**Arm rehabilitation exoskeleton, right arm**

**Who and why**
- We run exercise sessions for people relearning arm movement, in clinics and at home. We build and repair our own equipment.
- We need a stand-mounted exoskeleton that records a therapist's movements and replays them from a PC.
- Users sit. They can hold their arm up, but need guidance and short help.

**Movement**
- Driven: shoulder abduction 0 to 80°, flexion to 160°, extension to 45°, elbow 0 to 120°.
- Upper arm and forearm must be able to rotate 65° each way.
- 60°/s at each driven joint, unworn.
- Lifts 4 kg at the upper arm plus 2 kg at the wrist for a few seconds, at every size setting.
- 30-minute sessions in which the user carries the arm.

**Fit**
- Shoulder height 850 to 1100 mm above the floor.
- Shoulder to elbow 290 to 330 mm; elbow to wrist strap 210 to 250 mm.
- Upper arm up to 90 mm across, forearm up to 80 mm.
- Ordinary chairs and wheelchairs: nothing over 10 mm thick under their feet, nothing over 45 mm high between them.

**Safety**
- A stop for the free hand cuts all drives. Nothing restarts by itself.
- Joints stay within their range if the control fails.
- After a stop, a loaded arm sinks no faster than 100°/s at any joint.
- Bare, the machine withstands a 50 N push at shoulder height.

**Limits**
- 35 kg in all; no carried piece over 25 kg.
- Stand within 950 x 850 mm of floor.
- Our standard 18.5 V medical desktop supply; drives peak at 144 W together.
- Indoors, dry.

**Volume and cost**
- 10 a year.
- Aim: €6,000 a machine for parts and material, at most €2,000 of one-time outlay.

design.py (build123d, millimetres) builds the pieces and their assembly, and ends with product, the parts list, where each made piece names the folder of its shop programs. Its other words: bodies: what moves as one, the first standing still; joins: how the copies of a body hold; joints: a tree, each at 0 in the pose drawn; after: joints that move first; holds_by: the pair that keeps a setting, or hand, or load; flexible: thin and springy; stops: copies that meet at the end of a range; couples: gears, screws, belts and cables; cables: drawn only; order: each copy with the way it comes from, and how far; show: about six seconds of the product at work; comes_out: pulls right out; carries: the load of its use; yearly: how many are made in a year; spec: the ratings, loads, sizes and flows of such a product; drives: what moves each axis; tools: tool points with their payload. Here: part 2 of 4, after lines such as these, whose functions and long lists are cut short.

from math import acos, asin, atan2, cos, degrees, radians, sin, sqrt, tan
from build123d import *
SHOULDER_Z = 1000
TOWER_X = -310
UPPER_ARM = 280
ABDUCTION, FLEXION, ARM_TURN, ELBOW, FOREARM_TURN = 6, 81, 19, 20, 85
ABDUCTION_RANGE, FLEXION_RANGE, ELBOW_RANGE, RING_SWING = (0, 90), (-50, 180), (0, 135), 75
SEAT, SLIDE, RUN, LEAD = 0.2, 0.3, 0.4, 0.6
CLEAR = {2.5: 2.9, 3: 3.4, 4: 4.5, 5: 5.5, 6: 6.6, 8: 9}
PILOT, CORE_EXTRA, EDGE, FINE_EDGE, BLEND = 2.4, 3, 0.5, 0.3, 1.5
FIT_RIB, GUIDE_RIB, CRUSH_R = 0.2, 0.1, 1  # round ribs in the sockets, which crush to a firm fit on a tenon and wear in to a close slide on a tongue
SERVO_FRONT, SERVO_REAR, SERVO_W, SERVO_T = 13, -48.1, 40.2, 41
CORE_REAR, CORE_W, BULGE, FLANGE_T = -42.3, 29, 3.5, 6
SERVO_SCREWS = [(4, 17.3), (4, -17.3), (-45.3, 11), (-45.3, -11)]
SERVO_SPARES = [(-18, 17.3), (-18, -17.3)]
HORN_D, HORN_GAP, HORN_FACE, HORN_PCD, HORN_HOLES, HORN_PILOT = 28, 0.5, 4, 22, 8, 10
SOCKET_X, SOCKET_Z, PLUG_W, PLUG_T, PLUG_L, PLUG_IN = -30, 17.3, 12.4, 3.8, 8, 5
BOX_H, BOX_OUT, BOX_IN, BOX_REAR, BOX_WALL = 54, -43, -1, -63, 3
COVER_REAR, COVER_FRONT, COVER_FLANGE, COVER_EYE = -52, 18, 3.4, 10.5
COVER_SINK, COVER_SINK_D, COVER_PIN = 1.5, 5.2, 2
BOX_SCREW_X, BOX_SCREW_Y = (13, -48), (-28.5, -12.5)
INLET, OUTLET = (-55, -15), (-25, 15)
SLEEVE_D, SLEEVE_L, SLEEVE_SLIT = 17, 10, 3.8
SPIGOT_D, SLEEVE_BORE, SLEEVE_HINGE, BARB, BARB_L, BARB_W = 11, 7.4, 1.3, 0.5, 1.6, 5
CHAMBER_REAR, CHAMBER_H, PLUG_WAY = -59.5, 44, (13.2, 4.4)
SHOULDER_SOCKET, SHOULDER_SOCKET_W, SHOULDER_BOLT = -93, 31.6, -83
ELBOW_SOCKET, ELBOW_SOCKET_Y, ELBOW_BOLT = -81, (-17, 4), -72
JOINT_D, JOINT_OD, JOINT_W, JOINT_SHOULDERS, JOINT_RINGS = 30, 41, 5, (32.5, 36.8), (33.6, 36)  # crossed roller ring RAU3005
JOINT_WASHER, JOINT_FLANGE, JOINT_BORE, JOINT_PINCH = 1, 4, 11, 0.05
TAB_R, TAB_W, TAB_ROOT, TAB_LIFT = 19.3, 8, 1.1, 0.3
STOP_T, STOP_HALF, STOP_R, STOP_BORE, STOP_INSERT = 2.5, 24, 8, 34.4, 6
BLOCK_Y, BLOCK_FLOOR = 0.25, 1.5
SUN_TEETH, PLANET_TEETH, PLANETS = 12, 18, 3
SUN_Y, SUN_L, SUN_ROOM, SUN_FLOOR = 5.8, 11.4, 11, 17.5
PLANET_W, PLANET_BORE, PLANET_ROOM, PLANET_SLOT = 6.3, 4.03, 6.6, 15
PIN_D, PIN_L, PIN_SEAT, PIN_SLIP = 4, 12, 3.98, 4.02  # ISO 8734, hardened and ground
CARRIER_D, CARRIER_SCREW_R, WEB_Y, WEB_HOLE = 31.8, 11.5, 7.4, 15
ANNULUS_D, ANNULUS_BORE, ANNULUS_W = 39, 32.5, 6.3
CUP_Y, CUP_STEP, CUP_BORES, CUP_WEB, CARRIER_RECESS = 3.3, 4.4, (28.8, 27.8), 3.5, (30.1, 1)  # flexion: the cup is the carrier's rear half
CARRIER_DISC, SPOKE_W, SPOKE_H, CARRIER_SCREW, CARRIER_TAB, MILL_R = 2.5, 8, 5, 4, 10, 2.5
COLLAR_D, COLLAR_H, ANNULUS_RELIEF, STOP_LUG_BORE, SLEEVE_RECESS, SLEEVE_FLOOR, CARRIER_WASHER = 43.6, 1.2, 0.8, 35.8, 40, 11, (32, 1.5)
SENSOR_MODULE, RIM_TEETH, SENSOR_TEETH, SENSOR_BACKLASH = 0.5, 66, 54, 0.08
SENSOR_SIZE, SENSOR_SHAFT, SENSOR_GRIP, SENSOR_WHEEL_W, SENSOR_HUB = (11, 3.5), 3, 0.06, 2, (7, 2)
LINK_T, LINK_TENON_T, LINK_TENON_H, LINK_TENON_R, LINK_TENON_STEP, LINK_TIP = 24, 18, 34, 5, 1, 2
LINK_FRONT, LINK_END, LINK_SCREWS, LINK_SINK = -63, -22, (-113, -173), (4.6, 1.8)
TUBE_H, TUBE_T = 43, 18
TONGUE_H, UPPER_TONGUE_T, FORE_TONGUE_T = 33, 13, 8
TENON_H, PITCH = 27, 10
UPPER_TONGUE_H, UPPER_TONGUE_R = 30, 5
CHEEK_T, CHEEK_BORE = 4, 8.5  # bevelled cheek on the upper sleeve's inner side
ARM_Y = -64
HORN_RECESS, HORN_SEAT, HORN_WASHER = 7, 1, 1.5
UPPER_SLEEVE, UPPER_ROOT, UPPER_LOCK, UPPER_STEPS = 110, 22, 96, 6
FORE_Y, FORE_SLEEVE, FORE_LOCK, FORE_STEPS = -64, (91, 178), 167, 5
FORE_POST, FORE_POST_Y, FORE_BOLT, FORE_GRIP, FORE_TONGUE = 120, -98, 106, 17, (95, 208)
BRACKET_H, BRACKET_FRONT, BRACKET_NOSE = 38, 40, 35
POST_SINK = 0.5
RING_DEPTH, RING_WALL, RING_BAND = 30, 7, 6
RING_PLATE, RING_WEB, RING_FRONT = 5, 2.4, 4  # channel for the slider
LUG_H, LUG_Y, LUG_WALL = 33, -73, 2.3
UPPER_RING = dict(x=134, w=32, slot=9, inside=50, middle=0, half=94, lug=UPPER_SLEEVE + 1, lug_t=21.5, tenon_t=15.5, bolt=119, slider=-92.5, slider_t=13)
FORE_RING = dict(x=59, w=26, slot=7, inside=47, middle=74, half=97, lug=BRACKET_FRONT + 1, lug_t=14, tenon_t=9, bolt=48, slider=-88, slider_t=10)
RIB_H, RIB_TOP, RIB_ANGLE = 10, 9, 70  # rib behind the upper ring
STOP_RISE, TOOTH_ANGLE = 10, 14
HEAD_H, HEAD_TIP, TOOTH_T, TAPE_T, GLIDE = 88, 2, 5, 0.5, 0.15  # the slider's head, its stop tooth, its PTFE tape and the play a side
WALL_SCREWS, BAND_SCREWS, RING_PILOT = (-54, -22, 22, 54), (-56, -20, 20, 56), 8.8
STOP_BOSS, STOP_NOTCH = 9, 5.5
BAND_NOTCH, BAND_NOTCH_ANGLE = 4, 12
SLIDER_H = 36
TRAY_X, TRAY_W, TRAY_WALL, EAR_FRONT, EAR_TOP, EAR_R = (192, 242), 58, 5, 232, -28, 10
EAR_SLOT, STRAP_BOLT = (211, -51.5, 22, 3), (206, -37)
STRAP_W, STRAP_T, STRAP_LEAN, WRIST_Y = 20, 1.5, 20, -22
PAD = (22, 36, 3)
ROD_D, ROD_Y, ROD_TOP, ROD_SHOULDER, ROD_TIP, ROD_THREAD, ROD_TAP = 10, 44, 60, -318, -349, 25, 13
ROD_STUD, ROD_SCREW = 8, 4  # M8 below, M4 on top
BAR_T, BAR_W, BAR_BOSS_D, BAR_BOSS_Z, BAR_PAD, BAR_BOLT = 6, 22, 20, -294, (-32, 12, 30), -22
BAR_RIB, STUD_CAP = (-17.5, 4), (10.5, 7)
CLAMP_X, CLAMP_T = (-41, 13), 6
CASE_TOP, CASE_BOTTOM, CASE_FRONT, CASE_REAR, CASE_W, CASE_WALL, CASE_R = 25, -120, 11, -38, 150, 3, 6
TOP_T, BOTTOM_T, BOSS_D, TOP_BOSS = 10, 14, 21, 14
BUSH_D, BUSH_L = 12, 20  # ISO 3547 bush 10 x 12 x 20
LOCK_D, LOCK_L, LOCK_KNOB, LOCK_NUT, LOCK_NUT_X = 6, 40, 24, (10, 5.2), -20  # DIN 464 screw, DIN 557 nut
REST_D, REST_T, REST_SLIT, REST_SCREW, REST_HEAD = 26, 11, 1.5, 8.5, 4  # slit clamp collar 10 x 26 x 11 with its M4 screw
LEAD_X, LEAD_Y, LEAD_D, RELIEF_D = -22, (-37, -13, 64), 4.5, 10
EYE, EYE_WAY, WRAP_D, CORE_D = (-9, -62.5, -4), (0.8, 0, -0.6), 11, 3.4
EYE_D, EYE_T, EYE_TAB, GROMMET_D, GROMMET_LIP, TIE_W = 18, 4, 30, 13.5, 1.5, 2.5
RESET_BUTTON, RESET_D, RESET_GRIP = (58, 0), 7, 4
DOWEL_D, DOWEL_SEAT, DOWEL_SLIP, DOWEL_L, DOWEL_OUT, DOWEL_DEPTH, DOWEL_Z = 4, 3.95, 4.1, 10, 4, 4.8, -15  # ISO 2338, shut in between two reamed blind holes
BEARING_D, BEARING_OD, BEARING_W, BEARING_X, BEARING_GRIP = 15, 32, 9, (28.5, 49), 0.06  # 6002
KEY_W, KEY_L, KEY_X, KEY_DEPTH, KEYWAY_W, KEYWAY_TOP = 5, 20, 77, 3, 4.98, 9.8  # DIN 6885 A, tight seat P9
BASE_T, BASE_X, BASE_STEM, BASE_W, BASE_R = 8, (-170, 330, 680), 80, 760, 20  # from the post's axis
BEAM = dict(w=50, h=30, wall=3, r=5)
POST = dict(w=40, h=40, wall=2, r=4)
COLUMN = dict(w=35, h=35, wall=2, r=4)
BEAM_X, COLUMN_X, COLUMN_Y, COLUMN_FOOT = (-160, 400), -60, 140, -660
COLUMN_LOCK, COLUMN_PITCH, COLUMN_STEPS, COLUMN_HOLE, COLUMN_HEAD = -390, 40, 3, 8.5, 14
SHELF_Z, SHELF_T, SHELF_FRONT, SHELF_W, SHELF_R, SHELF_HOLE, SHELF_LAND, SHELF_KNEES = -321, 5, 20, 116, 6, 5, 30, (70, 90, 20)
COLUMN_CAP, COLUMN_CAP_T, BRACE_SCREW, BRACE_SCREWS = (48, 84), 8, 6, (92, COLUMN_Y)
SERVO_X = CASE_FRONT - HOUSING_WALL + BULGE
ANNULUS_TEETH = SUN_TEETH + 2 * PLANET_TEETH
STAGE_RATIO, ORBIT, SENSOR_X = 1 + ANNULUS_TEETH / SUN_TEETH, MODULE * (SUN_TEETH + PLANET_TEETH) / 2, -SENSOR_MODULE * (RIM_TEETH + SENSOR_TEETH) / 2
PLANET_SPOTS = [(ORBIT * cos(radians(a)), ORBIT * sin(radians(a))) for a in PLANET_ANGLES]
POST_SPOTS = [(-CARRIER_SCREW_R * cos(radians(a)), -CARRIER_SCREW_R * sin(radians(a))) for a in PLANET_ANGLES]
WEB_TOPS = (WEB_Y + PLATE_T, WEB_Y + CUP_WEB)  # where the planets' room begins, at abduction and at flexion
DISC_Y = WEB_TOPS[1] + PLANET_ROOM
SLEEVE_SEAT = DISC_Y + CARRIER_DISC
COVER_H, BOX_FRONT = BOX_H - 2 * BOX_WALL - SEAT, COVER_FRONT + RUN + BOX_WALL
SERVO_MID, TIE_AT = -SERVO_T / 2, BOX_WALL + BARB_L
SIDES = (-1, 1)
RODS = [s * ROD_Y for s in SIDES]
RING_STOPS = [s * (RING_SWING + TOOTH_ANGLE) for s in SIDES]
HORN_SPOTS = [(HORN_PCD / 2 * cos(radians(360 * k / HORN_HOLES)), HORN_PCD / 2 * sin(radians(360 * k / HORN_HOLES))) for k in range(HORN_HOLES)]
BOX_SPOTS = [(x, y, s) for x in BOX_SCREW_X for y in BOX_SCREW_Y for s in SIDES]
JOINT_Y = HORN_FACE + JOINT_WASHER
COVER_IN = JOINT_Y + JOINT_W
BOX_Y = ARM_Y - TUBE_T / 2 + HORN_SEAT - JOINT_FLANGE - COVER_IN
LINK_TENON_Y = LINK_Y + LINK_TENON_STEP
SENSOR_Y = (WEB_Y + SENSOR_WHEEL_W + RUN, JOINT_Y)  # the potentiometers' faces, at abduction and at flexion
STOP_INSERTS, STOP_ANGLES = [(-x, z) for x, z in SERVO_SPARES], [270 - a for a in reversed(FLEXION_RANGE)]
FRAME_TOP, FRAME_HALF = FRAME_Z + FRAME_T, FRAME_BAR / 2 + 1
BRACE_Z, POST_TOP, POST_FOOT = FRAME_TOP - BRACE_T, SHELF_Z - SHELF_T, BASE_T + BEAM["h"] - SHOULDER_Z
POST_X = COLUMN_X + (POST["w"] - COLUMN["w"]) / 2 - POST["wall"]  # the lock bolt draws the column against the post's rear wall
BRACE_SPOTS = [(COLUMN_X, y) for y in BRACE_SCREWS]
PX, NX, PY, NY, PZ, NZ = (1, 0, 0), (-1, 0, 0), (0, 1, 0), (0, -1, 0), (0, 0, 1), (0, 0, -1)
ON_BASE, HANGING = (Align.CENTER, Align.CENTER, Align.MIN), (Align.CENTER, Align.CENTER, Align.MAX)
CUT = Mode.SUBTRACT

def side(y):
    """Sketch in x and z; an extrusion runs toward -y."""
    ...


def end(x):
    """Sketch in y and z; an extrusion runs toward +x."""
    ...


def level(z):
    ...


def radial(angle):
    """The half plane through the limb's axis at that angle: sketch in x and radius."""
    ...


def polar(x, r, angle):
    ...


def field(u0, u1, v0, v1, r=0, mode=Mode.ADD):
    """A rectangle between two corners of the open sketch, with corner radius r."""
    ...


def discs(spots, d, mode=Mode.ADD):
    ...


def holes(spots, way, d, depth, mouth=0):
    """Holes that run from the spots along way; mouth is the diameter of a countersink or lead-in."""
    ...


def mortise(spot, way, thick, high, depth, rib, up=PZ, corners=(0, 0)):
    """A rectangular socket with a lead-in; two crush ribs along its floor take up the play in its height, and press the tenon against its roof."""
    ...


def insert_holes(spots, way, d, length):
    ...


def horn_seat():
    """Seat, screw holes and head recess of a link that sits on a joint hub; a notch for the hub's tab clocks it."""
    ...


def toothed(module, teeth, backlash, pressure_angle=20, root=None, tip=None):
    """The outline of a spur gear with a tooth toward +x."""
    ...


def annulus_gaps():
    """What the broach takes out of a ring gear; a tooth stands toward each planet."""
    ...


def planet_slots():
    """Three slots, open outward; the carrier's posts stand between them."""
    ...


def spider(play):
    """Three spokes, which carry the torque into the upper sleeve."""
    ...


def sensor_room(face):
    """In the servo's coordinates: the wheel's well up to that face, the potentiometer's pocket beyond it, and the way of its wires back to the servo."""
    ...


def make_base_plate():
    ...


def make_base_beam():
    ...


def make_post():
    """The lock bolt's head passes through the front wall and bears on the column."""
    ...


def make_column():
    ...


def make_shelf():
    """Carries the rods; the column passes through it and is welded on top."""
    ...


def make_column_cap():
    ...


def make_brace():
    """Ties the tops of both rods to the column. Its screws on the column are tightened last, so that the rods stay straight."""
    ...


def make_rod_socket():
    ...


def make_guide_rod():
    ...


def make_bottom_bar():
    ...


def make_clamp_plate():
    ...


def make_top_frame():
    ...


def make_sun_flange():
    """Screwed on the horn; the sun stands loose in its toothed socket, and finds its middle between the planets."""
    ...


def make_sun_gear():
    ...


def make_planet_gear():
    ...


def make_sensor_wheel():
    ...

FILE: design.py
# Servo boxes

def fork(front, socket_x, socket_y):
    """Top and bottom plates round the servo's covers, the rear block with its cable chamber, and the block for a link's socket."""
    inside = BOX_H / 2 - BOX_WALL
    with BuildPart() as box:
        with BuildSketch() as plan:
            field(BOX_REAR, front, BOX_OUT, BOX_IN)
            field(socket_x, COVER_REAR - RUN, *socket_y)
        extrude(amount=BOX_H / 2, both=True)
        chamfer(box.faces().sort_by(Axis.Z)[0].edges() + box.faces().sort_by(Axis.Z)[-1].edges(), EDGE)
        with BuildSketch(side(BOX_IN)):
            field(COVER_REAR - RUN, COVER_FRONT + RUN, -inside, inside)
        extrude(amount=BOX_IN - BOX_OUT, mode=CUT)
        with BuildSketch(side(BOX_IN - BOX_WALL)):
            field(CHAMBER_REAR, COVER_REAR, -CHAMBER_H / 2, CHAMBER_H / 2)
        extrude(amount=BOX_IN - BOX_OUT - 2 * BOX_WALL, mode=CUT)
        holes([(INLET[0], BOX_OUT, INLET[1])], PY, SPIGOT_D + SEAT, BOX_WALL + BARB_L + TIE_W + 1)  # open toward the servo: the leads are laid in from there
        for s in SIDES:
            holes([(x, y, s * BOX_H / 2) for x, y, t in BOX_SPOTS if t == s], (0, 0, -s), CLEAR[2.5], BOX_WALL, 5.6)
    return box.part


def make_shoulder_fork():
    blank = fork(BOX_FRONT, SHOULDER_SOCKET, (BOX_OUT, BOX_OUT + SHOULDER_SOCKET_W))
    middle, thick, bottom = LINK_TENON_Y + LINK_TENON_T / 2 - BOX_Y, LINK_TENON_T + 2 * SEAT, LINK_FRONT - LINK_TIP
    with BuildPart() as box:
        add(blank)
        fillet(box.faces().sort_by(Axis.X)[-1].edges().filter_by(Axis.Z), BLEND)
        mortise((SHOULDER_SOCKET, middle, 0), PX, thick, LINK_TENON_H + 2 * SEAT, bottom - SHOULDER_SOCKET, FIT_RIB, corners=(LINK_TENON_R, LINK_TENON_R))
        with BuildSketch(end(bottom)):  # the socket's bottom is bevelled like the tenon's tip
            field(middle - thick / 2, middle + thick / 2, -LINK_TENON_H / 2, LINK_TENON_H / 2, LINK_TENON_R)
        extrude(amount=LINK_TIP, taper=45, mode=CUT)
        holes([(SHOULDER_BOLT, BOX_OUT, 0)], PY, CLEAR[4], SHOULDER_SOCKET_W)
        holes([(BOX_FRONT, *OUTLET)], NX, SPIGOT_D + SEAT, BOX_WALL)
        with BuildSketch(end(BOX_FRONT)):  # the elbow lead's plug passes here, under the sleeve
            with Locations(OUTLET):
                Rectangle(*PLUG_WAY, rotation=90)
        extrude(amount=-BOX_WALL, mode=CUT)
    return box.part


def make_elbow_fork():
    blank = fork(COVER_FRONT, ELBOW_SOCKET, ELBOW_SOCKET_Y)
    with BuildPart() as box:
        add(blank)
        mortise((ELBOW_SOCKET, UPPER_RING["slider"] - BOX_Y, 0), PX, UPPER_RING["slider_t"] + 2 * SEAT, SLIDER_H + 2 * SEAT, BOX_REAR - ELBOW_SOCKET, FIT_RIB)
        holes([(ELBOW_BOLT, ELBOW_SOCKET_Y[0], 0)], PY, CLEAR[4], ELBOW_SOCKET_Y[1] - ELBOW_SOCKET_Y[0])
    return box.part


def servo_cover(face, seat, bulge, screw_y, spare):
    """A U whose web lies between its outer face and the servo's flange; the case's bulge is cleared as far as y = bulge."""
    way, half = (1 if face < seat else -1), COVER_H / 2
    with BuildPart() as cover:
        with BuildSketch(end(COVER_REAR)):
            field(face, SERVO_MID - way * SEAT, -half, half)
            field(seat, SERVO_MID, -half + COVER_FLANGE, half - COVER_FLANGE, mode=CUT)
        extrude(amount=COVER_FRONT - COVER_REAR)
        with BuildSketch(end(CORE_REAR - SLIDE)):
            field(bulge, seat, -CORE_W / 2 - SLIDE, CORE_W / 2 + SLIDE)
        extrude(amount=COVER_FRONT - CORE_REAR + SLIDE, mode=CUT)
        holes([(x, face, z) for x, z in SERVO_SCREWS], (0, way, 0), CLEAR[2.5], abs(seat - face))
        holes([(x, face, z) for x, z in SERVO_SPARES], (0, way, 0), spare, abs(seat - face))
        for s in SIDES:
            holes([(x, screw_y, s * half) for x in BOX_SCREW_X], (0, 0, -s), 3.5, COVER_FLANGE)
    return cover.part


def make_outer_cover():
    blank = servo_cover(BOX_OUT, BULGE - SERVO_T, -SERVO_T - SEAT, BOX_SCREW_Y[0], COVER_PIN)
    with BuildPart() as cover:
        add(blank)
        holes([(0, BOX_OUT, 0)], PY, COVER_EYE, 2)
        holes([(x, BOX_OUT, z) for x, z in SERVO_SCREWS], PY, COVER_SINK_D, COVER_SINK)
        holes([(INLET[0], BOX_OUT, INLET[1])], PY, SPIGOT_D + 2 * SLIDE, BULGE - SERVO_T - BOX_OUT)
    return cover.part


def make_inner_cover():
    """Its web is a block that holds the joint bearing, so that the link's load goes round the servo's output"""
    blank = servo_cover(COVER_IN, -BULGE, BLOCK_Y, BOX_SCREW_Y[1], CLEAR[2.5])
    with BuildPart() as cover:
        add(blank)
        with BuildSketch(side(COVER_IN)):
            RectangleRounded(2 * STOP_HALF, COVER_H, STOP_R)
        extrude(amount=COVER_IN - BLOCK_Y)
        holes([(0, COVER_IN, 0)], NY, JOINT_OD, JOINT_W, JOINT_OD + 2 * FINE_EDGE)
        holes([(0, COVER_IN, 0)], NY, JOINT_SHOULDERS[1], COVER_IN - BLOCK_FLOOR)
        with BuildSketch(side(BLOCK_FLOOR)):  # way for the horn, between the ledges of the two front screws
            Circle(JOINT_SHOULDERS[1] / 2)
            Rectangle(JOINT_OD, CORE_W + 2 * SLIDE, mode=Mode.INTERSECT)
        extrude(amount=BLOCK_FLOOR, mode=CUT)
        holes([(x, COVER_IN, z) for x, z in SERVO_SCREWS], NY, COVER_SINK_D, COVER_IN - BLOCK_FLOOR)
        holes([(x, COVER_IN, z) for x, z in SERVO_SCREWS + SERVO_SPARES], NY, CLEAR[2.5], COVER_IN + BULGE)
        insert_holes([(x, COVER_IN, z) for x, z in STOP_INSERTS], NY, 2.5, STOP_INSERT)
    return cover.part


def make_shoulder_inner_cover():
    """The inner cover, with room for the ring gear's collar and for the potentiometer"""
    blank, sensor = make_inner_cover(), sensor_room(SENSOR_Y[1])
    with BuildPart() as cover:
        add(blank)
        add(sensor, mode=CUT)
        holes([(0, COVER_IN, 0)], NY, COLLAR_D + 2 * SEAT, COLLAR_H + SLIDE)
        holes([(0, COVER_IN - COLLAR_H - SLIDE, 0)], NY, JOINT_OD, LEAD, JOINT_OD + 2 * FINE_EDGE)
    return cover.part


def make_carrier_cup():
    """Stands in the bearing's inner ring, over the horn, and holds the rear ends of the planets' pins; the teeth on its rim turn the potentiometer."""
    rim, top = toothed(SENSOR_MODULE, RIM_TEETH, SENSOR_BACKLASH), WEB_TOPS[1] - CUP_Y
    with BuildPart() as cup:
        Cylinder(JOINT_D / 2, top, align=ON_BASE)
        chamfer(cup.edges().sort_by(Axis.Z)[-1], FINE_EDGE)
        extrude(rim, JOINT_Y - CUP_Y, dir=PZ)
        for d, y in zip((*CUP_BORES, WEB_HOLE), (CUP_STEP, WEB_Y, WEB_TOPS[1])):
            holes([(0, 0, 0)], PZ, d, y - CUP_Y)
        holes([(x, y, top) for x, y in PLANET_SPOTS], NZ, PIN_SLIP, CUP_WEB, PIN_SLIP + 2 * FINE_EDGE)
        holes([(x, y, top) for x, y in POST_SPOTS], NZ, CARRIER_SCREW, CUP_WEB)
    return cup.part


def make_carrier():
    """Its posts clamp the bearing's inner ring on the cup, its tab meets the ring gear's lug, and its spokes turn the upper sleeve."""
    slots, spokes, disc, seat = planet_slots(), spider(0), DISC_Y - COVER_IN, SLEEVE_SEAT - COVER_IN
    with BuildPart() as carrier:
        Cylinder(CARRIER_D / 2, disc, align=ON_BASE)
        with BuildSketch(level(disc)) as plan:
            field(-ANNULUS_D / 2, 0, -CARRIER_TAB / 2, CARRIER_TAB / 2)
            Circle(ANNULUS_D / 2, mode=Mode.INTERSECT)
            Circle(CARRIER_D / 2)
            fillet(plan.vertices().filter_by(lambda v: v.Y and -CARRIER_D / 2 < v.X < 0), BLEND + 0.1)
        extrude(amount=CARRIER_DISC)
        extrude(level(seat) * spokes, SPOKE_H, dir=PZ)
        extrude(slots, disc, dir=PZ, mode=CUT)
        holes([(0, 0, 0)], PZ, SUN_ROOM, SUN_FLOOR - COVER_IN)
        holes([(0, 0, 0)], PZ, *CARRIER_RECESS)
        holes([(x, y, disc) for x, y in PLANET_SPOTS], PZ, PIN_SEAT, CARRIER_DISC + SPOKE_H, PIN_SEAT + 2 * FINE_EDGE)
        holes([(x, y, 0) for x, y in POST_SPOTS], PZ, CLEAR[CARRIER_SCREW], seat)
    return carrier.part


def make_carrier_washer():
    d, thick = CARRIER_WASHER
    with BuildPart() as washer:
        with BuildSketch():
            Circle(d / 2)
            discs(POST_SPOTS, CLEAR[CARRIER_SCREW], CUT)
        extrude(amount=thick)
    return washer.part


def make_joint_hub():
    """Stands in the bearing's inner ring, between horn and link; the tab on its flange runs in the stop's window."""
    with BuildPart() as hub:
        with BuildSketch(level(TAB_LIFT)) as flange:
            field(0, TAB_R, -TAB_W / 2, TAB_W / 2)
            Circle(TAB_R, mode=Mode.INTERSECT)
            Circle(JOINT_SHOULDERS[0] / 2)
            fillet(flange.vertices().filter_by(lambda v: v.Y and 0 < v.X < JOINT_SHOULDERS[0] / 2), TAB_ROOT)
        extrude(amount=JOINT_FLANGE - TAB_LIFT)
        Cylinder(JOINT_SHOULDERS[0] / 2, TAB_LIFT, align=ON_BASE)
        Cylinder(JOINT_D / 2, JOINT_W - JOINT_PINCH, align=HANGING)
        chamfer(hub.edges().sort_by(Axis.Z)[0], FINE_EDGE)
        holes([(0, 0, JOINT_FLANGE)], NZ, JOINT_BORE, JOINT_FLANGE + JOINT_W)
        holes([(x, y, JOINT_FLANGE) for x, y in HORN_SPOTS], NZ, CLEAR[2.5], JOINT_FLANGE + JOINT_W)
    return hub.part


def make_joint_washer():
    """Lies on the horn, and clamps the bearing's inner ring against the hub's flange."""
    with BuildPart() as washer:
        with BuildSketch():
            Circle(JOINT_SHOULDERS[0] / 2)
            Circle(JOINT_BORE / 2, mode=CUT)
            discs(HORN_SPOTS, CLEAR[2.5], CUT)
        extrude(amount=JOINT_WASHER)
    return washer.part


def tab_sweep(first, last, width, reach):
    """What a tab of that width passes over between two angles."""
    with BuildSketch() as sweep:
        Polygon((0, 0), *[Vector(2 * reach, 0).rotate(Axis.Z, first + (last - first) * k / 4) for k in range(5)], align=None)
        for a in (first, last):
            Rectangle(2 * reach, width, rotation=a, align=(Align.MIN, Align.CENTER))
        Circle(reach, mode=Mode.INTERSECT)
    return sweep.sketch


def make_elbow_stop():
    """Clamps the bearing's outer ring. The hub's tab runs in a window under the link, 3.4 mm wide at most: no finger gets in."""
    window = tab_sweep(*[180 - a for a in reversed(ELBOW_RANGE)], TAB_W, TAB_R + SLIDE)
    with BuildPart() as plate:
        with BuildSketch():
            RectangleRounded(2 * STOP_HALF, COVER_H, STOP_R)
            add(window, mode=CUT)
            Circle(STOP_BORE / 2, mode=CUT)
        extrude(amount=STOP_T)
        holes([(x, y, STOP_T) for x, y in SERVO_SPARES + STOP_INSERTS], NZ, CLEAR[2.5], STOP_T, HEADS["sunk"][2.5][0])
    return plate.part

def make_shoulder_ring_gear():
    """Its collar is centred on the bearing's outer ring, which its flange clamps. The lug on its end stops flexion and extension, inside the upper sleeve."""
    gaps, sweep, face = annulus_gaps(), tab_sweep(*STOP_ANGLES, CARRIER_TAB, ANNULUS_D), ANNULUS_RELIEF + ANNULUS_W
    with BuildPart() as ring:
        with BuildSketch():
            RectangleRounded(2 * STOP_HALF, COVER_H, STOP_R)
        extrude(amount=STOP_T)
        Cylinder(COLLAR_D / 2, COLLAR_H, align=HANGING)
        Cylinder(ANNULUS_D / 2, face + CARRIER_DISC, align=ON_BASE)
        holes([(0, 0, -COLLAR_H)], PZ, JOINT_OD + 0.02, COLLAR_H, JOINT_OD + 2 * FINE_EDGE)
        holes([(0, 0, 0)], PZ, JOINT_SHOULDERS[1], ANNULUS_RELIEF)
        holes([(0, 0, face)], PZ, STOP_LUG_BORE, CARRIER_DISC)
        extrude(gaps, face, dir=PZ, mode=CUT)
        extrude(level(face) * sweep, CARRIER_DISC, dir=PZ, mode=CUT)
        holes([(x, y, STOP_T) for x, y in SERVO_SPARES + STOP_INSERTS], NZ, CLEAR[2.5], STOP_T, HEADS["sunk"][2.5][0])
    return ring.part


def make_cable_sleeve():
    """Slit toward +x, so that it goes over the leads; pinched, it bends at its back and its two barbs let go."""
    spigot, wrap = SPIGOT_D / 2, WRAP_D + 2 * SLIDE
    with BuildPart() as sleeve:
        with BuildSketch(Plane.XZ):
            Polygon((0, -BOX_WALL), (0, -BOX_WALL - BARB_L), (spigot - FINE_EDGE, -BOX_WALL - BARB_L), (spigot + BARB, -BOX_WALL - RUN), (spigot + BARB, -BOX_WALL), align=None)
        revolve(axis=Axis.Z)
        Box(BARB_W, SLEEVE_D, 2 * SLEEVE_L, mode=Mode.INTERSECT)
        Cylinder(spigot, BOX_WALL, align=HANGING)
        Cylinder(SLEEVE_D / 2, SLEEVE_L, align=ON_BASE)
        chamfer(sleeve.edges().sort_by(Axis.Z)[-1], EDGE)
        holes([(0, 0, SLEEVE_L)], NZ, SLEEVE_BORE, 2 * SLEEVE_L)
        holes([(0, 0, SLEEVE_L)], NZ, wrap, SLEEVE_L - 4, wrap + 2 * EDGE)
        holes([(0, 0, 4)], NZ, SLEEVE_BORE, 3, wrap)
        with BuildSketch():
            field(SLEEVE_HINGE - SLEEVE_D / 2, SLEEVE_D, -SLEEVE_SLIT / 2, SLEEVE_SLIT / 2, 1)
        extrude(amount=SLEEVE_L, both=True, mode=CUT)
    return sleeve.part


def make_horn_washer():
    with BuildPart() as washer:
        with BuildSketch():
            Circle(HORN_D / 2)
            discs([(0, 0)], CLEAR[6], CUT)
            discs(HORN_SPOTS, CLEAR[2.5], CUT)
        extrude(amount=HORN_WASHER)
    return washer.part


# Upper arm and forearm

def make_upper_sleeve():
    outer, inner, seat, spokes = ARM_Y - TUBE_T / 2, ARM_Y + TUBE_T / 2 + CHEEK_T, BOX_Y + SLEEVE_SEAT, spider(SLIDE)
    with BuildPart() as sleeve:
        with BuildSketch(end(-TUBE_H / 2)) as section:
            field(outer, inner, -TUBE_H / 2, TUBE_H / 2)
            chamfer(section.vertices().group_by(Axis.X)[-1], CHEEK_T)
            chamfer(section.vertices().group_by(Axis.Y)[0].sort_by(Axis.X)[0], 1)
            fillet(section.vertices().group_by(Axis.Y)[-1], BLEND)
        extrude(amount=UPPER_SLEEVE + TUBE_H / 2)
        mortise((UPPER_SLEEVE, ARM_Y, 0), NX, UPPER_TONGUE_T + 2 * SLIDE, UPPER_TONGUE_H + 2 * SEAT, UPPER_SLEEVE - UPPER_ROOT + SLIDE, GUIDE_RIB, corners=(BLEND, UPPER_TONGUE_R))
        holes([(0, outer, 0)], PY, SLEEVE_RECESS, seat - outer)  # covers the ring gear and its stop
        holes([(0, inner, 0)], NY, CARRIER_WASHER[0] + 1, inner - seat - SLEEVE_FLOOR, CARRIER_WASHER[0] + 2)
        extrude(Plane((0, seat, 0), x_dir=PX, z_dir=PY) * spokes, SPOKE_H + RUN, dir=PY, mode=CUT)
        holes([(x, seat, z) for x, z in POST_SPOTS], PY, CLEAR[CARRIER_SCREW], SLEEVE_FLOOR)
        holes([(UPPER_LOCK, ARM_Y - TUBE_T / 2, 0)], PY, CLEAR[4], TUBE_T)
        holes([(UPPER_LOCK, inner, 0)], NY, CHEEK_BORE, CHEEK_T)  # the lock bolt's head lies sunk toward the arm
    return sleeve.part


def tenon(ring):
    """The outer and the inner face of the tenon in a ring's lug."""
    outer = LUG_Y + LUG_WALL + SEAT
    return outer, outer + ring["tenon_t"]


def make_upper_tongue():
    ring, (outer, inner) = UPPER_RING, (y - ARM_Y for y in tenon(UPPER_RING))
    with BuildPart() as tongue:
        with BuildSketch(end(UPPER_ROOT)) as section:
            Rectangle(UPPER_TONGUE_T, UPPER_TONGUE_H)
            fillet(section.vertices().group_by(Axis.X)[-1], UPPER_TONGUE_R)
            chamfer(section.vertices().group_by(Axis.X)[0], 2 * EDGE)
        extrude(amount=ring["lug"] - UPPER_ROOT)
        with BuildSketch(end(ring["lug"])):  # lower than the tongue, and thicker for that
            field(outer, inner, -TENON_H / 2, TENON_H / 2)
        extrude(amount=ring["x"] + RING_PLATE - 0.6 - ring["lug"])
        ends = tongue.faces().sort_by(Axis.X)
        chamfer(ends[0].edges() + ends[-1].edges(), LEAD)
        holes([(x, -UPPER_TONGUE_T / 2, 0) for x in [ring["bolt"]] + [UPPER_LOCK - PITCH * k for k in range(UPPER_STEPS + 1)]], PY, CLEAR[4], inner - outer)
    return tongue.part


def ring_radii(ring):
    """Inside, floor of the stop tooth's groove, stop bolts, roof of the channel, outside."""
    r = ring["inside"]
    return r, r + RING_WALL, r + STOP_RISE, r + RING_DEPTH - RING_BAND, r + RING_DEPTH


def head_section(ring, play):
    """Rear, front, inner and outer face of what runs in the channel with that play a side."""
    _, _, stop, roof, _ = ring_radii(ring)
    return RING_PLATE + RING_WEB + play, ring["w"] - RING_FRONT - play, stop + STOP_BOSS / 2 + SEAT + play, roof - play


def ring_screws(ring):
    """Radius and angle of the screws that hold the front arc and the guide arc on the rear arc."""
    inside, floor, _, roof, outside = ring_radii(ring)
    return [((inside + floor) / 2, a) for a in WALL_SCREWS], [((roof + outside) / 2, a) for a in BAND_SCREWS]


def rear_arc(ring, rib=0):
    inside, floor, stop, roof, outside = ring_radii(ring)
    lug, (wall, band), angle = ring["lug"] - ring["x"], ring_screws(ring), -ring["middle"]
    middle = -LUG_Y - ring["lug_t"] / 2
    with BuildPart() as arc:
        with BuildSketch(radial(-ring["half"])):
            field(0, RING_PLATE, inside, outside)
        revolve(axis=Axis.X, revolution_arc=2 * ring["half"])
        if rib:  # between the two rows of screws; it spreads the lug's moment along the arc
            with BuildSketch(radial(-RIB_ANGLE)):
                Polygon((0, floor), (0, roof - EDGE), (-rib, floor + RIB_TOP), (-rib, floor), align=None)
            revolve(axis=Axis.X, revolution_arc=2 * RIB_ANGLE)
        with BuildSketch(end(lug)):
            with Locations(polar(0, middle, angle)[1:]):
                RectangleRounded(ring["lug_t"], LUG_H, 1, rotation=angle)
        extrude(amount=-lug)
        mortise(polar(lug, -sum(tenon(ring)) / 2, angle), PX, ring["tenon_t"] + 2 * SEAT, TENON_H + 2 * SEAT, RING_PLATE - lug, FIT_RIB, polar(0, 1, angle + 90))
        holes([polar(ring["bolt"] - ring["x"], -LUG_Y, angle)], polar(0, -1, angle), CLEAR[4], ring["lug_t"])
        holes([polar(0, r, a) for r, a in wall + band], PX, CLEAR[3], RING_PLATE)
        holes([polar(0, stop, a) for a in RING_STOPS], PX, CLEAR[4], RING_PLATE)
    return arc.part


def guide_arc(ring, notch=0):
    _, floor, stop, roof, outside = ring_radii(ring)
    start, rim = -ring["half"], ring["w"] - RING_FRONT - ring["slot"]
    with BuildPart() as arc:
        with BuildSketch(radial(start)):
            field(RING_PLATE, RING_PLATE + RING_WEB, floor + SEAT, outside)
            field(RING_PLATE, rim, roof, outside)
        revolve(axis=Axis.X, revolution_arc=2 * ring["half"])
        if notch:
            with BuildSketch(radial(start - 1)):
                field(rim - notch, rim + 1, roof - 1, outside + 1)
            revolve(axis=Axis.X, revolution_arc=BAND_NOTCH_ANGLE + 1, mode=CUT)
        holes([polar(RING_PLATE, r, a) for r, a in ring_screws(ring)[1]], PX, PILOT, RING_PILOT)
        for a in (RING_STOPS[0] + STOP_NOTCH - 20, RING_STOPS[1] - STOP_NOTCH):  # room for the front arc's stop posts
            with BuildSketch(radial(a)):
                field(RING_PLATE, RING_PLATE + RING_WEB, floor, stop + STOP_BOSS / 2 + SLIDE)
            revolve(axis=Axis.X, revolution_arc=20, mode=CUT)
    return arc.part


def front_arc(ring):
    (inside, floor, stop, _, outside), face = ring_radii(ring), ring["w"]
    rear, _, ledge, _ = head_section(ring, 0)
    with BuildPart() as arc:
        with BuildSketch(radial(-ring["half"])) as section:
            field(face - RING_FRONT, face, inside, outside)
            field(RING_PLATE, face, inside, floor)
            field(rear + TOOTH_T + 2 * (TAPE_T + GLIDE), face, inside, ledge)  # ledge that the slider's head runs on
            chamfer(section.vertices().group_by(Axis.X)[-1], LEAD)
        revolve(axis=Axis.X, revolution_arc=2 * ring["half"])
        with BuildSketch(end(RING_PLATE)):  # stop posts, through which the end bolts clamp
            discs([polar(0, stop, a)[1:] for a in RING_STOPS], STOP_BOSS)
        extrude(amount=face - RING_FRONT - RING_PLATE)
        holes([polar(RING_PLATE, r, a) for r, a in ring_screws(ring)[0]], PX, PILOT, RING_PILOT)
        holes([polar(face, stop, a) for a in RING_STOPS], NX, CLEAR[4], face - RING_PLATE)
    return arc.part


def head(ring, play):
    """An arc of the channel, HEAD_H across its blunted tips."""
    half = degrees(asin((HEAD_H / 2 - HEAD_TIP) / head_section(ring, 0)[2]))
    with BuildPart() as arc:
        with BuildSketch(radial(-half)):
            field(*head_section(ring, play))
        revolve(axis=Axis.X, revolution_arc=2 * half)
        Box(2 * ring["w"], 4 * ring["inside"], HEAD_H, mode=Mode.INTERSECT)
    return arc.part


def stem(ring, play=0):
    """What stands out of the head: the stop tooth, the neck through the ring's slot, and the shoe over its band."""
    (_, floor, stop, _, outside), (rear, front, inner, outer) = ring_radii(ring), head_section(ring, TAPE_T + GLIDE)
    neck, half, reach = ring["w"] - RING_FRONT - ring["slot"] + SLIDE, SLIDER_H / 2 + play, ring["slider"] - ring["slider_t"] / 2
    corner = sqrt(2) * (stop * cos(radians(TOOTH_ANGLE + 45)) + STOP_BOSS / 2 - play)  # the 45 degree faces meet the stop posts
    with BuildPart() as block:
        with BuildSketch(radial(-30)):
            field(rear, rear + TOOTH_T + play, floor + 2 * RUN, inner + 1)
            field(neck - play, front, outer - 1, outside + 2 * RUN)
            field(rear, front, outside + 2 * RUN, -ring["slider"])
        revolve(axis=Axis.X, revolution_arc=60)
        with BuildSketch(end(0)):
            Polygon((-corner, 0), (-corner - half, half), (reach, half), (reach, -half), (-corner - half, -half), align=None)
        extrude(amount=ring["w"], mode=Mode.INTERSECT)
    return block.part


def make_glide_tape(ring):
    """Four strips, one on each side of the head and cut out round neck and tooth; drawn as one skin"""
    skin, bare, cut_out = head(ring, GLIDE), head(ring, TAPE_T + GLIDE), stem(ring, SEAT)
    with BuildPart() as tape:
        add(skin)
        add(bare, mode=CUT)
        add(cut_out, mode=CUT)
    return tape.part


def slider(ring, tip, bolt):
    """A long head in the ring's channel, its stem, and the plate that carries the next link."""
    rear, half, arc, block = head_section(ring, TAPE_T + GLIDE)[0], SLIDER_H / 2, head(ring, TAPE_T + GLIDE), stem(ring)
    plate_in, plate_out = ring["slider"] + ring["slider_t"] / 2, ring["slider"] - ring["slider_t"] / 2
    with BuildPart() as shoe:
        add(arc)
        add(block)
        with BuildSketch(end(rear)):
            field(plate_out, plate_in, -half, half)
        extrude(amount=tip - ring["x"] - rear)
        chamfer(shoe.faces().sort_by(Axis.X)[-1].edges(), LEAD)
        holes([(bolt - ring["x"], plate_out, 0)], PY, CLEAR[4], ring["slider_t"])
    return shoe.part


def make_upper_rear_arc():
    blank, inner = rear_arc(UPPER_RING, RIB_H), LUG_Y + UPPER_RING["lug_t"]
    with BuildPart() as arc:
        add(blank)
        holes([(UPPER_RING["bolt"] - UPPER_RING["x"], inner, 0)], NY, CLEAR[4], LUG_WALL, HEADS["sunk"][4][0])  # the bolt's head lies flush toward the arm
    return arc.part


def make_upper_guide_arc():
    return guide_arc(UPPER_RING)


def make_upper_front_arc():
    return front_arc(UPPER_RING)


def make_upper_slider():
    return slider(UPPER_RING, UPPER_ARM + BOX_REAR, UPPER_ARM + ELBOW_BOLT)


def make_forearm_rear_arc():
    return rear_arc(FORE_RING)


def make_forearm_guide_arc():
    return guide_arc(FORE_RING, BAND_NOTCH)


def make_forearm_front_arc():
    return front_arc(FORE_RING)


def make_forearm_slider():
    return slider(FORE_RING, FORE_POST, FORE_BOLT)


def make_elbow_bracket():
    half, ring, (outer, inner) = BRACKET_H / 2, FORE_RING, tenon(FORE_RING)
    with BuildPart() as bracket:
        with BuildSketch(side(ARM_Y + TUBE_T / 2)):
            Circle(half)
            Polygon((0, -half), (half, -half), (ring["lug"], -BRACKET_NOSE / 2), (ring["lug"], BRACKET_NOSE / 2), (half, half), (0, half), align=None)
        extrude(amount=TUBE_T)
        with BuildSketch(end(ring["lug"])):
            field(outer, inner, -TENON_H / 2, TENON_H / 2)
        extrude(amount=ring["x"] + RING_PLATE - 0.6 - ring["lug"])
        chamfer(bracket.faces().sort_by(Axis.X)[-1].edges(), LEAD)
        horn_seat()
        holes([(ring["bolt"], outer, 0)], PY, CLEAR[4], inner - outer)
    return bracket.part


def make_forearm_sleeve():
    (rear, front), inner, outer = FORE_SLEEVE, FORE_Y + TUBE_T / 2, FORE_Y - TUBE_T / 2
    with BuildPart() as sleeve:
        with BuildSketch():
            field(rear, front, outer, inner)
            field(rear, FORE_POST, FORE_POST_Y, outer)
        extrude(amount=TUBE_H / 2, both=True)
        chamfer(sleeve.faces().sort_by(Axis.Z)[0].edges() + sleeve.faces().sort_by(Axis.Z)[-1].edges(), LEAD)
        mortise((front, FORE_Y, 0), NX, FORE_TONGUE_T + 2 * SEAT, TONGUE_H + 2 * SEAT, front - FORE_TONGUE[0] + 1, GUIDE_RIB)
        mortise((rear, FORE_RING["slider"], 0), PX, FORE_RING["slider_t"] + 2 * SEAT, SLIDER_H + 2 * SEAT, FORE_POST - rear, FIT_RIB)
        with BuildSketch(end(FORE_BOLT - 5)):  # window for the nut
            field(FORE_POST_Y + FORE_GRIP, outer, -12, 12)
        extrude(amount=FORE_POST - FORE_BOLT + 5, mode=CUT)
        holes([(FORE_BOLT, FORE_POST_Y, 0)], PY, CLEAR[4], FORE_GRIP, 9 + 2 * POST_SINK)
        holes([(FORE_LOCK, outer, 0)], PY, CLEAR[4], TUBE_T)
    return sleeve.part


def make_wrist_piece():
    (rear, front), base = TRAY_X, FORE_Y + FORE_TONGUE_T / 2
    floor = base + TRAY_WALL
    with BuildPart() as piece:
        with BuildSketch() as ear:
            Polygon((rear, base), (front, base), (front, floor), (EAR_FRONT, floor), (EAR_FRONT, EAR_TOP), (rear, EAR_TOP), align=None)
            fillet(ear.vertices().group_by(Axis.Y)[-1], EAR_R)
            fillet(ear.vertices().sort_by_distance((EAR_FRONT, floor, 0))[0], EAR_R - 1)
            x, y, length, width = EAR_SLOT
            field(x - length / 2, x + length / 2, y - width / 2, y + width / 2, mode=CUT)
            discs([STRAP_BOLT], CLEAR[3], CUT)
        extrude(amount=TRAY_W / 2, both=True)
        with BuildSketch(end(rear)):
            field(floor, 0, -TRAY_W / 2 + TRAY_WALL, TRAY_W / 2 - TRAY_WALL, 1.5)
        extrude(amount=front - rear, mode=CUT)
        with BuildSketch(side(base)):
            field(*FORE_TONGUE, -TONGUE_H / 2, TONGUE_H / 2)
        extrude(amount=FORE_TONGUE_T)
        with BuildSketch(side(floor)):  # neck between tongue and tray
            field(FORE_SLEEVE[1] + 4, rear, -TONGUE_H / 2, TONGUE_H / 2)
        extrude(amount=TRAY_WALL)
        chamfer(piece.faces().sort_by(Axis.X)[0].edges(), LEAD)
        holes([(FORE_LOCK - PITCH * k, base, 0) for k in range(FORE_STEPS + 1)], NY, CLEAR[4], FORE_TONGUE_T)
    return piece.part


def make_wrist_pad():
    with BuildPart() as pad:
        with BuildSketch():
            RectangleRounded(PAD[0], PAD[1], 3)
        extrude(amount=PAD[2])
    return pad.part


# Bought parts

def make_servo():
    with BuildPart() as case:
        with BuildSketch(side(0)) as core:
            field(CORE_REAR, SERVO_FRONT, -CORE_W / 2, CORE_W / 2)
            chamfer(core.vertices().group_by(Axis.X)[-1], 6)
        extrude(amount=SERVO_T)
        for y in (-BULGE, BULGE + FLANGE_T - SERVO_T):
            with BuildSketch(side(y)) as flange:
                field(SERVO_REAR, SERVO_FRONT, -SERVO_W / 2, SERVO_W / 2)
                chamfer(flange.vertices(), 5.5)
                discs(SERVO_SCREWS + SERVO_SPARES, 2.5, CUT)
            extrude(amount=FLANGE_T)
        with BuildSketch(end(SOCKET_X)):  # the two bus sockets
            field(SERVO_MID - PLUG_W / 2 - 0.6, SERVO_MID + PLUG_W / 2 + 0.6, -SERVO_W / 2, SERVO_W / 2)
        extrude(amount=PLUG_L)
        with BuildSketch(end(SOCKET_X)):
            for s in SIDES:
                field(SERVO_MID - PLUG_W / 2, SERVO_MID + PLUG_W / 2, s * SOCKET_Z - PLUG_T / 2, s * SOCKET_Z + PLUG_T / 2)
        extrude(amount=PLUG_IN, mode=CUT)
        holes([(0, 0, 0)], NY, 12.06, 12)
    return case.part


def make_horn():
    with BuildPart() as horn:
        with BuildSketch(side(HORN_FACE)):
            Circle(HORN_D / 2)
            discs(HORN_SPOTS, 2.5, CUT)
        extrude(amount=HORN_FACE - HORN_GAP)
        with BuildSketch(side(HORN_FACE)):
            Circle(HORN_PILOT / 2)
        extrude(amount=-1.5)
        with BuildSketch(side(HORN_GAP)):
            Circle(6)
        extrude(amount=12 + HORN_GAP - 0.05)
    return horn.part


def make_joint_sensor():
    size, thick = SENSOR_SIZE
    with BuildPart() as body:
        with BuildSketch():
            RectangleRounded(size, size, 1)
        extrude(amount=thick)
        holes([(0, 0, 0)], PZ, SENSOR_SHAFT + 0.06, thick - 1)
    return body.part


def make_sensor_shaft():
    with BuildPart() as shaft:
        Cylinder(SENSOR_SHAFT / 2, SENSOR_SIZE[1] - 1.05, align=ON_BASE)
        Cylinder(SENSOR_SHAFT / 2, RUN + SENSOR_WHEEL_W + SENSOR_HUB[1], align=HANGING)
        chamfer(shaft.edges().sort_by(Axis.Z)[0], FINE_EDGE)
    return shaft.part


def make_bus_plug():
    with BuildPart() as plug:
        with BuildSketch(end(PLUG_IN - PLUG_L)) as face:
            Rectangle(PLUG_W, PLUG_T + 0.04)  # friction ribs
            chamfer(face.vertices().group_by(Axis.Y)[0], 0.8)
        extrude(amount=PLUG_L)
    return plug.part


HEADS = {"cap": {2.5: (4.5, 2.5, 2), 3: (5.5, 3, 2.5), 4: (7, 4, 3), 8: (13, 8, 6)}, "button": {2.5: (4.7, 1.4, 1.5), 3: (5.7, 1.65, 2), 4: (7.6, 2.2, 2.5), 6: (10.5, 3.3, 4)},
         "sunk": {2.5: (5.6, 1.55, 1.5), 4: (8.96, 2.48, 2.5)}, "pan": {2.2: (4.2, 1.8, 0), 2.9: (5.5, 2.4, 0)}, "slotted": {4: (8, 2.4, 0)}}
NUTS = {2.5: (5, 2), 3: (5.5, 2.4), 4: (7, 3.2), 8: (13, 6.8)}


def make_screw(kind, d, length):
    across, high, key = HEADS[kind][d]
    with BuildPart() as screw:
        Cylinder(d / 2, length, align=HANGING)
        chamfer(screw.edges().sort_by(Axis.Z)[0], 0.12 * d)
        if kind == "sunk":
            Cone(d / 2, across / 2, high, align=HANGING)
        else:
            Cylinder(across / 2, high, align=ON_BASE)
            fillet(screw.edges().sort_by(Axis.Z)[-1], high * (0.1 if kind == "cap" else 0.7))
        with BuildSketch(level(0 if kind == "sunk" else high)):
            if key:
                RegularPolygon(key / 2, 6, major_radius=False)
            elif kind == "slotted":
                Rectangle(across + 1, 0.3 * d)
            else:
                Rectangle(0.5 * across, 0.2 * d)
                Rectangle(0.2 * d, 0.5 * across)
        extrude(amount=-0.55 * high, mode=CUT)
    return screw.part


def make_nut(d, flats=None, high=None):
    flats, high = NUTS.get(d, (flats, high))
    with BuildPart() as nut:
        with BuildSketch():
            RegularPolygon(flats / 2, 6, major_radius=False)
            Circle(d / 2, mode=CUT)
        extrude(amount=high)
    return nut.part


def make_lock_nut():
    plain = make_nut(4)
    with BuildPart() as nut:
        add(plain)
        Cylinder(3.3, 5, align=ON_BASE)
        holes([(0, 0, 0)], PZ, 4, 5)
    return nut.part


def make_square_nut():
    with BuildPart() as nut:
        Box(LOCK_NUT[0], *LOCK_NUT, align=ON_BASE)
        holes([(0, 0, 0)], PZ, LOCK_D, LOCK_NUT[1])
    return nut.part


def make_wing_nut(d):
    k = d / 4
    with BuildPart() as nut:
        Cone(4 * k, 3.2 * k, 5.2 * k, align=ON_BASE)
        with BuildSketch(Plane.XZ) as wings:
            for s in SIDES:
                Polygon(*[(s * k * x, k * z) for x, z in ((2.6, 1.8), (4.2, 1.8), (10.4, 9), (7.4, 11), (2.6, 5.2))][::s], align=None)
            fillet([v for v in wings.vertices() if v.Y > 8 * k], 1.4 * k)
        extrude(amount=0.8 * k, both=True)
        holes([(0, 0, 0)], PZ, d, 5.2 * k)
    return nut.part


def make_thumb_screw():
    with BuildPart() as screw:
        Cylinder(LOCK_D / 2, LOCK_L, align=HANGING)
        Cylinder(6, 10, align=ON_BASE)
        with BuildSketch(level(10)):
            Circle(LOCK_KNOB / 2)
            with PolarLocations(LOCK_KNOB / 2, 30):
                Circle(0.6, mode=CUT)
        extrude(amount=5)
    return screw.part


def make_tube(bore, outside, length, align=ON_BASE):
    with BuildPart() as tube:
        Cylinder(outside / 2, length, align=align)
        Cylinder(bore / 2, length, align=align, mode=CUT)
    return tube.part


def make_rest_collar():
    """Slit toward -x; the screw crosses the slit along -y."""
    with BuildPart() as collar:
        with BuildSketch():
            Circle(REST_D / 2)
            Circle(ROD_D / 2, mode=CUT)
            field(-REST_D, 0, -REST_SLIT / 2, REST_SLIT / 2, mode=CUT)
        extrude(amount=REST_T)
        holes([(-REST_SCREW, REST_HEAD, REST_T / 2)], PY, 7.5, REST_D)
        holes([(-REST_SCREW, 0, REST_T / 2)], PY, CLEAR[4], REST_D)
        holes([(-REST_SCREW, 0, REST_T / 2)], NY, 4, REST_D)
    return collar.part


def make_stud_cap():
    d, length = STUD_CAP
    with BuildPart() as cap:
        with Locations((0, 0, -1.5)):
            Cylinder(d / 2, length, align=ON_BASE)
        fillet(cap.edges().sort_by(Axis.Z)[0], 2)
        holes([(0, 0, 0)], PZ, ROD_STUD - SLIDE, length)
    return cap.part


def make_dowel(d, length):
    with BuildPart() as dowel:
        Cylinder(d / 2, length, align=ON_BASE)
        chamfer(dowel.edges().filter_by(GeomType.CIRCLE), RUN)
    return dowel.part


def make_key():
    with BuildPart() as key:
        with BuildSketch():
            SlotOverall(KEY_L, KEY_W)
        extrude(amount=KEY_W)
    return key.part


def make_beam_plug():
    ribs = 2 * BEAM["wall"] - 0.04  # drawn as squeezed
    with BuildPart() as plug:
        with BuildSketch():
            RectangleRounded(BEAM["w"], BEAM["h"], BEAM["r"])
        extrude(amount=3)
        with BuildSketch():
            RectangleRounded(BEAM["w"] - ribs, BEAM["h"] - ribs, BEAM["r"] - BEAM["wall"])
        extrude(amount=-12)
    return plug.part


def make_strain_relief():
    with BuildPart() as bush:
        Cylinder(RELIEF_D / 2 + 1.5, 1.5, align=ON_BASE)
        Cylinder(RELIEF_D / 2, BOTTOM_T, align=HANGING)
        with Locations((0, 0, -BOTTOM_T)):  # lip
            Cone(RELIEF_D / 2 - 0.5, RELIEF_D / 2 + 0.8, 2, align=HANGING)
        holes([(0, 0, 1.5)], NZ, LEAD_D, 2 * BOTTOM_T)
    return bush.part


def make_grommet():
    with BuildPart() as grommet:
        Cylinder(GROMMET_D / 2 + GROMMET_LIP, EYE_T + 2 * GROMMET_LIP)
        Cylinder(GROMMET_D / 2 + GROMMET_LIP, EYE_T, mode=CUT)
        Cylinder(GROMMET_D / 2, EYE_T)
        Cylinder(WRAP_D / 2, EYE_T + 2 * GROMMET_LIP, mode=CUT)
    return grommet.part


def make_cable_tie(d):
    """Pulled into the sheath of a bundle of diameter d, with its tail cut off."""
    with BuildPart() as tie:
        with BuildSketch():
            Circle(d / 2 + 1)
            field(d / 2, d / 2 + 4.5, -2, 2, 0.5)
            Circle(d / 2 - 0.2, mode=CUT)
        extrude(amount=TIE_W)
    return tie.part


def make_stop_button():
    with BuildPart() as button:
        with BuildSketch(Plane.XZ) as section:
            Polygon((0, 0), (10, 0), (10, 5), (6, 5), (6, 11), (15, 11), (15, 19), (0, 19), align=None)
            fillet(section.vertices().sort_by_distance((15, 19, 0))[0], 5)
        revolve(axis=Axis.Z)
    return button.part


def make_reset_button():
    with BuildPart() as button:
        with BuildSketch(Plane.XZ):
            Polygon((0, -14), (4.75, -14), (4.75, -RESET_GRIP), (RESET_D / 2, -RESET_GRIP), (RESET_D / 2, 3), (2, 3), (2, 8), (0, 8), align=None)
        revolve(axis=Axis.Z)
        with Locations((0, 0, -14)):  # solder tags
            Box(6, 0.6, 5.1, align=HANGING)
    return button.part


def make_brick(size):
    with BuildPart() as brick:
        Box(*size, align=ON_BASE)
        fillet(brick.edges(), size[2] / 8)
    return brick.part


def make_wrist_strap(tail):
    """One half of the hook-and-loop strap, bolted outside an ear; the far half lies 26 mm on the near one and ends in a raised tail."""
    s, r = (-1 if tail else 1), TRAY_W / 2 + STRAP_T / 2
    start = STRAP_BOLT[1] - 10
    with BuildPart() as strap:
        with BuildSketch(end(-STRAP_W / 2)):
            with BuildLine():
                up = Line((start, s * r), (WRIST_Y, s * r))
                if tail:
                    over = JernArc(up @ 1, up % 1, r + STRAP_T / 2, 55)
                    lift = JernArc(over @ 1, over % 1, 8, -25)
                    PolarLine(lift @ 1, 18, direction=lift % 1)
                else:
                    JernArc(up @ 1, up % 1, r - STRAP_T / 2, -175)
                offset(amount=STRAP_T / 2, kind=Kind.INTERSECTION)
            make_face()
        extrude(amount=STRAP_W)
        holes([(0, STRAP_BOLT[1], s * (r + STRAP_T))], (0, 0, -s), 3.2, 2 * STRAP_T)
    return strap.part


def make_forearm_strap():
    """Stuck to both ends of the ring's inner wall, and drawn over the forearm."""
    r, knee, bow, slope, first, last = FORE_RING["inside"] - STRAP_T / 2, 13, 37, 64, 18, -50
    centre = Vector(polar(0, r - knee, -first)[1:])
    along, normal = Vector(sin(radians(slope)), cos(radians(slope))), Vector(-cos(radians(slope)), sin(radians(slope)))
    foot = centre + normal * (knee - bow)
    run = -foot.dot(along) + sqrt((r - bow) ** 2 - foot.dot(normal) ** 2)
    landing = 180 - degrees(atan2((foot + along * run).Y, (foot + along * run).X))
    with BuildPart() as strap:
        with BuildSketch(end(-STRAP_W / 2)):
            with BuildLine():
                stuck = CenterArc((0, 0), r, 180 - last, last - first)
                bend = JernArc(stuck @ 1, stuck % 1, knee, first - slope)
                line = PolarLine(bend @ 1, run, direction=bend % 1)
                over = JernArc(line @ 1, line % 1, bow, slope - landing)
                JernArc(over @ 1, over % 1, r, landing - 250)
                offset(amount=STRAP_T / 2, kind=Kind.INTERSECTION)
            make_face()
        extrude(amount=STRAP_W)
    return strap.part



TOWER = Pos(TOWER_X, 0, SHOULDER_Z)
SHOULDER = Pos(0, 0, SHOULDER_Z) * Rot(-ABDUCTION, 0, 0)
UPPER = SHOULDER * Rot(0, 90 - FLEXION, 0)
TURNED = UPPER * Rot(ARM_TURN, 0, 0)
FORE = TURNED * Pos(UPPER_ARM, 0, 0) * Rot(0, -ELBOW, 0)
WRIST = FORE * Rot(FOREARM_TURN, 0, 0)
SPINDLE = SHOULDER * Pos(TOWER_X, 0, 0)
UPRIGHT = Plane((SERVO_X, 0, 0), x_dir=PZ, z_dir=PY).location
SERVOS = [TOWER * UPRIGHT, SHOULDER * Pos(0, BOX_Y, 0), TURNED * Pos(UPPER_ARM, BOX_Y, 0)]
CARRIER_TURNS = (-ABDUCTION, 90 - FLEXION)
HORNS = [*[servo * Rot(0, STAGE_RATIO * turn, 0) for servo, turn in zip(SERVOS, CARRIER_TURNS)], FORE * Pos(0, BOX_Y, 0)]
STAGES = (0, 1)
PLANET_SPIN, SENSOR_SPIN = -ANNULUS_TEETH / PLANET_TEETH, -RIM_TEETH / SENSOR_TEETH
BOXES = SERVOS[1:]
RINGS = [(link * Pos(ring["x"], 0, 0) * Rot(ring["middle"], 0, 0), ring) for link, ring in ((UPPER, UPPER_RING), (FORE, FORE_RING))]
REST_PLACE = TOWER * Pos(0, ROD_Y, CASE_BOTTOM - REST_T)
STRAP_PLACE = WRIST * Pos(*STRAP_BOLT, 0) * Rot(0, 0, -STRAP_LEAN) * Pos(0, -STRAP_BOLT[1], 0)
BASE = Pos(TOWER_X + POST_X, COLUMN_Y, 0)
COLUMN_PLACE = TOWER * Pos(COLUMN_X, COLUMN_Y, 0)


def at(frame, spot, way, across=None):
    """A place whose z points along way, out of the work."""
    return frame * Plane(spot, x_dir=across, z_dir=way).location


def geared(k, y, turns=1, x=0):
    """A place in stage k with z along the servo's output, turned so many times the carrier's angle."""
    return at(SERVOS[k], (x, y, 0), PY, PX) * Rot(0, 0, turns * CARRIER_TURNS[k])

def planet_place(k, angle):
    """A gap of the planet faces the sun while the carrier stands at 0."""
    return geared(k, WEB_TOPS[k] + (PLANET_ROOM - PLANET_W) / 2) * Rot(0, 0, angle) * Pos(ORBIT, 0, 0) * Rot(0, 0, 180 / PLANET_TEETH + PLANET_SPIN * CARRIER_TURNS[k])


if __name__ == "__main__":
    servo, horn, bus_plug = make_servo(), make_horn(), make_bus_plug()
    beam_plug, sun_flange, sun_gear, planet_gear = make_beam_plug(), make_sun_flange(), make_sun_gear(), make_planet_gear()
    joint_sensor, sensor_shaft, sensor_wheel = make_joint_sensor(), make_sensor_shaft(), make_sensor_wheel()
    joint_inner_ring, joint_outer_ring = make_tube(JOINT_D, JOINT_RINGS[0], JOINT_W), make_tube(JOINT_RINGS[1], JOINT_OD, JOINT_W)
    rod_socket, guide_rod, clamp_plate = make_rod_socket(), make_guide_rod(), make_clamp_plate()
    outer_cover, cable_sleeve = make_outer_cover(), make_cable_sleeve()
    bush, strain_relief, wing_nut = make_tube(ROD_D + 0.04, BUSH_D, BUSH_L), make_strain_relief(), make_wing_nut(4)
    inner_ring, outer_ring = make_tube(BEARING_D, 20.4, BEARING_W), make_tube(21, BEARING_OD, BEARING_W)
    inserts = {d: make_tube(d, d + 1, length, HANGING) for d, length in ((2.5, 3), (3, 6), (4, 6))}
    nuts, lock_nut, rod_washer, lead_tie = {d: make_nut(d) for d in NUTS}, make_lock_nut(), make_tube(8.4, 16, 1.6), make_cable_tie(CORE_D)
    screws = {key: make_screw(*key) for key in [
        ("cap", 2.5, 25), ("cap", 3, 50), ("cap", 4, 12), ("cap", 8, 50), ("button", 2.5, 5), ("button", 2.5, 10), ("button", 2.5, 12), ("button", 3, 16), ("button", 4, 20), ("button", 4, 25),
        ("button", 4, 30), ("button", 4, 35), ("button", 4, 40), ("button", 4, 45), ("button", 6, 12), ("button", 6, 16), ("sunk", 2.5, 6), ("sunk", 2.5, 8), ("sunk", 2.5, 16),
        ("sunk", 2.5, 20), ("sunk", 4, 16), ("sunk", 4, 20), ("sunk", 4, 25), ("pan", 2.2, 9.5), ("pan", 2.9, 9.5), ("pan", 2.9, 13), ("slotted", 4, 30)]}
    (upper_ring, _), (fore_ring, _) = RINGS
    under_shelf, horn_floor, beam_z = POST_TOP, ARM_Y + TUBE_T / 2 - HORN_RECESS, BASE_T + BEAM["h"] / 2
    stop_insert = make_tube(2.5, 3.5, STOP_INSERT, HANGING)
    stud_cap, dowel, planet_pin = make_stud_cap(), make_dowel(DOWEL_D, DOWEL_L), make_dowel(PIN_D, PIN_L)
    front_spots, rear_spots = BOX_SPOTS[:4], BOX_SPOTS[4:]
    insert_spots = [(BOXES[0], spot) for spot in BOX_SPOTS] + [(BOXES[1], spot) for spot in rear_spots]

    assembly = Compound(children=[
        BASE * make_base_plate(),  # Base plate-1
        at(BASE, (BEAM_X[0], 0, beam_z), PX, PY) * make_base_beam(),  # Base beam-1
        *[at(BASE, (x, 0, beam_z), out, PY) * beam_plug for x, out in zip(BEAM_X, (NX, PX))],  # Beam plug
        TOWER * Pos(POST_X, COLUMN_Y, POST_FOOT) * make_post(),  # Post-1
        at(COLUMN_PLACE, (COLUMN["w"] / 2, 0, COLUMN_LOCK), PX) * screws["cap", 8, 50],  # Column lock bolt-1
        at(TOWER, (POST_X - POST["w"] / 2, COLUMN_Y, COLUMN_LOCK), NX, PY) * make_wing_nut(8),  # Column wing nut-1

        COLUMN_PLACE * Pos(0, 0, COLUMN_FOOT) * make_column(),  # Column-1
        TOWER * Pos(0, 0, under_shelf) * make_shelf(),  # Shelf-1
        TOWER * Pos(0, 0, BRACE_Z - COLUMN_CAP_T) * make_column_cap(),  # Column cap-1
        TOWER * Pos(0, 0, BRACE_Z) * make_brace(),  # Brace-1
        *[TOWER * Pos(x, y, FRAME_TOP) * screws["button", BRACE_SCREW, 12] for x, y in BRACE_SPOTS],  # Brace screw
        *[TOWER * Pos(0, y, SHELF_Z) * rod_socket for y in RODS],  # Rod socket
        *[TOWER * Pos(0, y, ROD_SHOULDER) * guide_rod for y in RODS],  # Guide rod
        *[at(TOWER, (0, y, under_shelf), NZ) * rod_washer for y in RODS],  # Rod washer
        *[at(TOWER, (0, y, under_shelf - 1.6), NZ) * nuts[8] for y in RODS],  # Rod nut
        *[TOWER * Pos(0, y, ROD_TIP) * stud_cap for y in RODS],  # Stud cap
        TOWER * Pos(0, 0, SHELF_Z) * make_bottom_bar(),  # Bottom bar-1
        *[TOWER * Pos(0, y, under_shelf - CLAMP_T) * clamp_plate for y in RODS],  # Clamp plate
        *[TOWER * Pos(BAR_BOLT, y, SHELF_Z + BAR_T) * screws["button", 4, 25] for y in RODS],  # Clamp bolt
        *[at(TOWER, (BAR_BOLT, y, under_shelf - CLAMP_T), NZ) * lock_nut for y in RODS],  # Clamp nut
        TOWER * make_top_frame(),  # Top frame-1
        *[TOWER * Pos(0, y, FRAME_TOP) * screws["sunk", 4, 20] for y in RODS],  # Frame screw
        REST_PLACE * make_rest_collar(),  # Rest collar-1
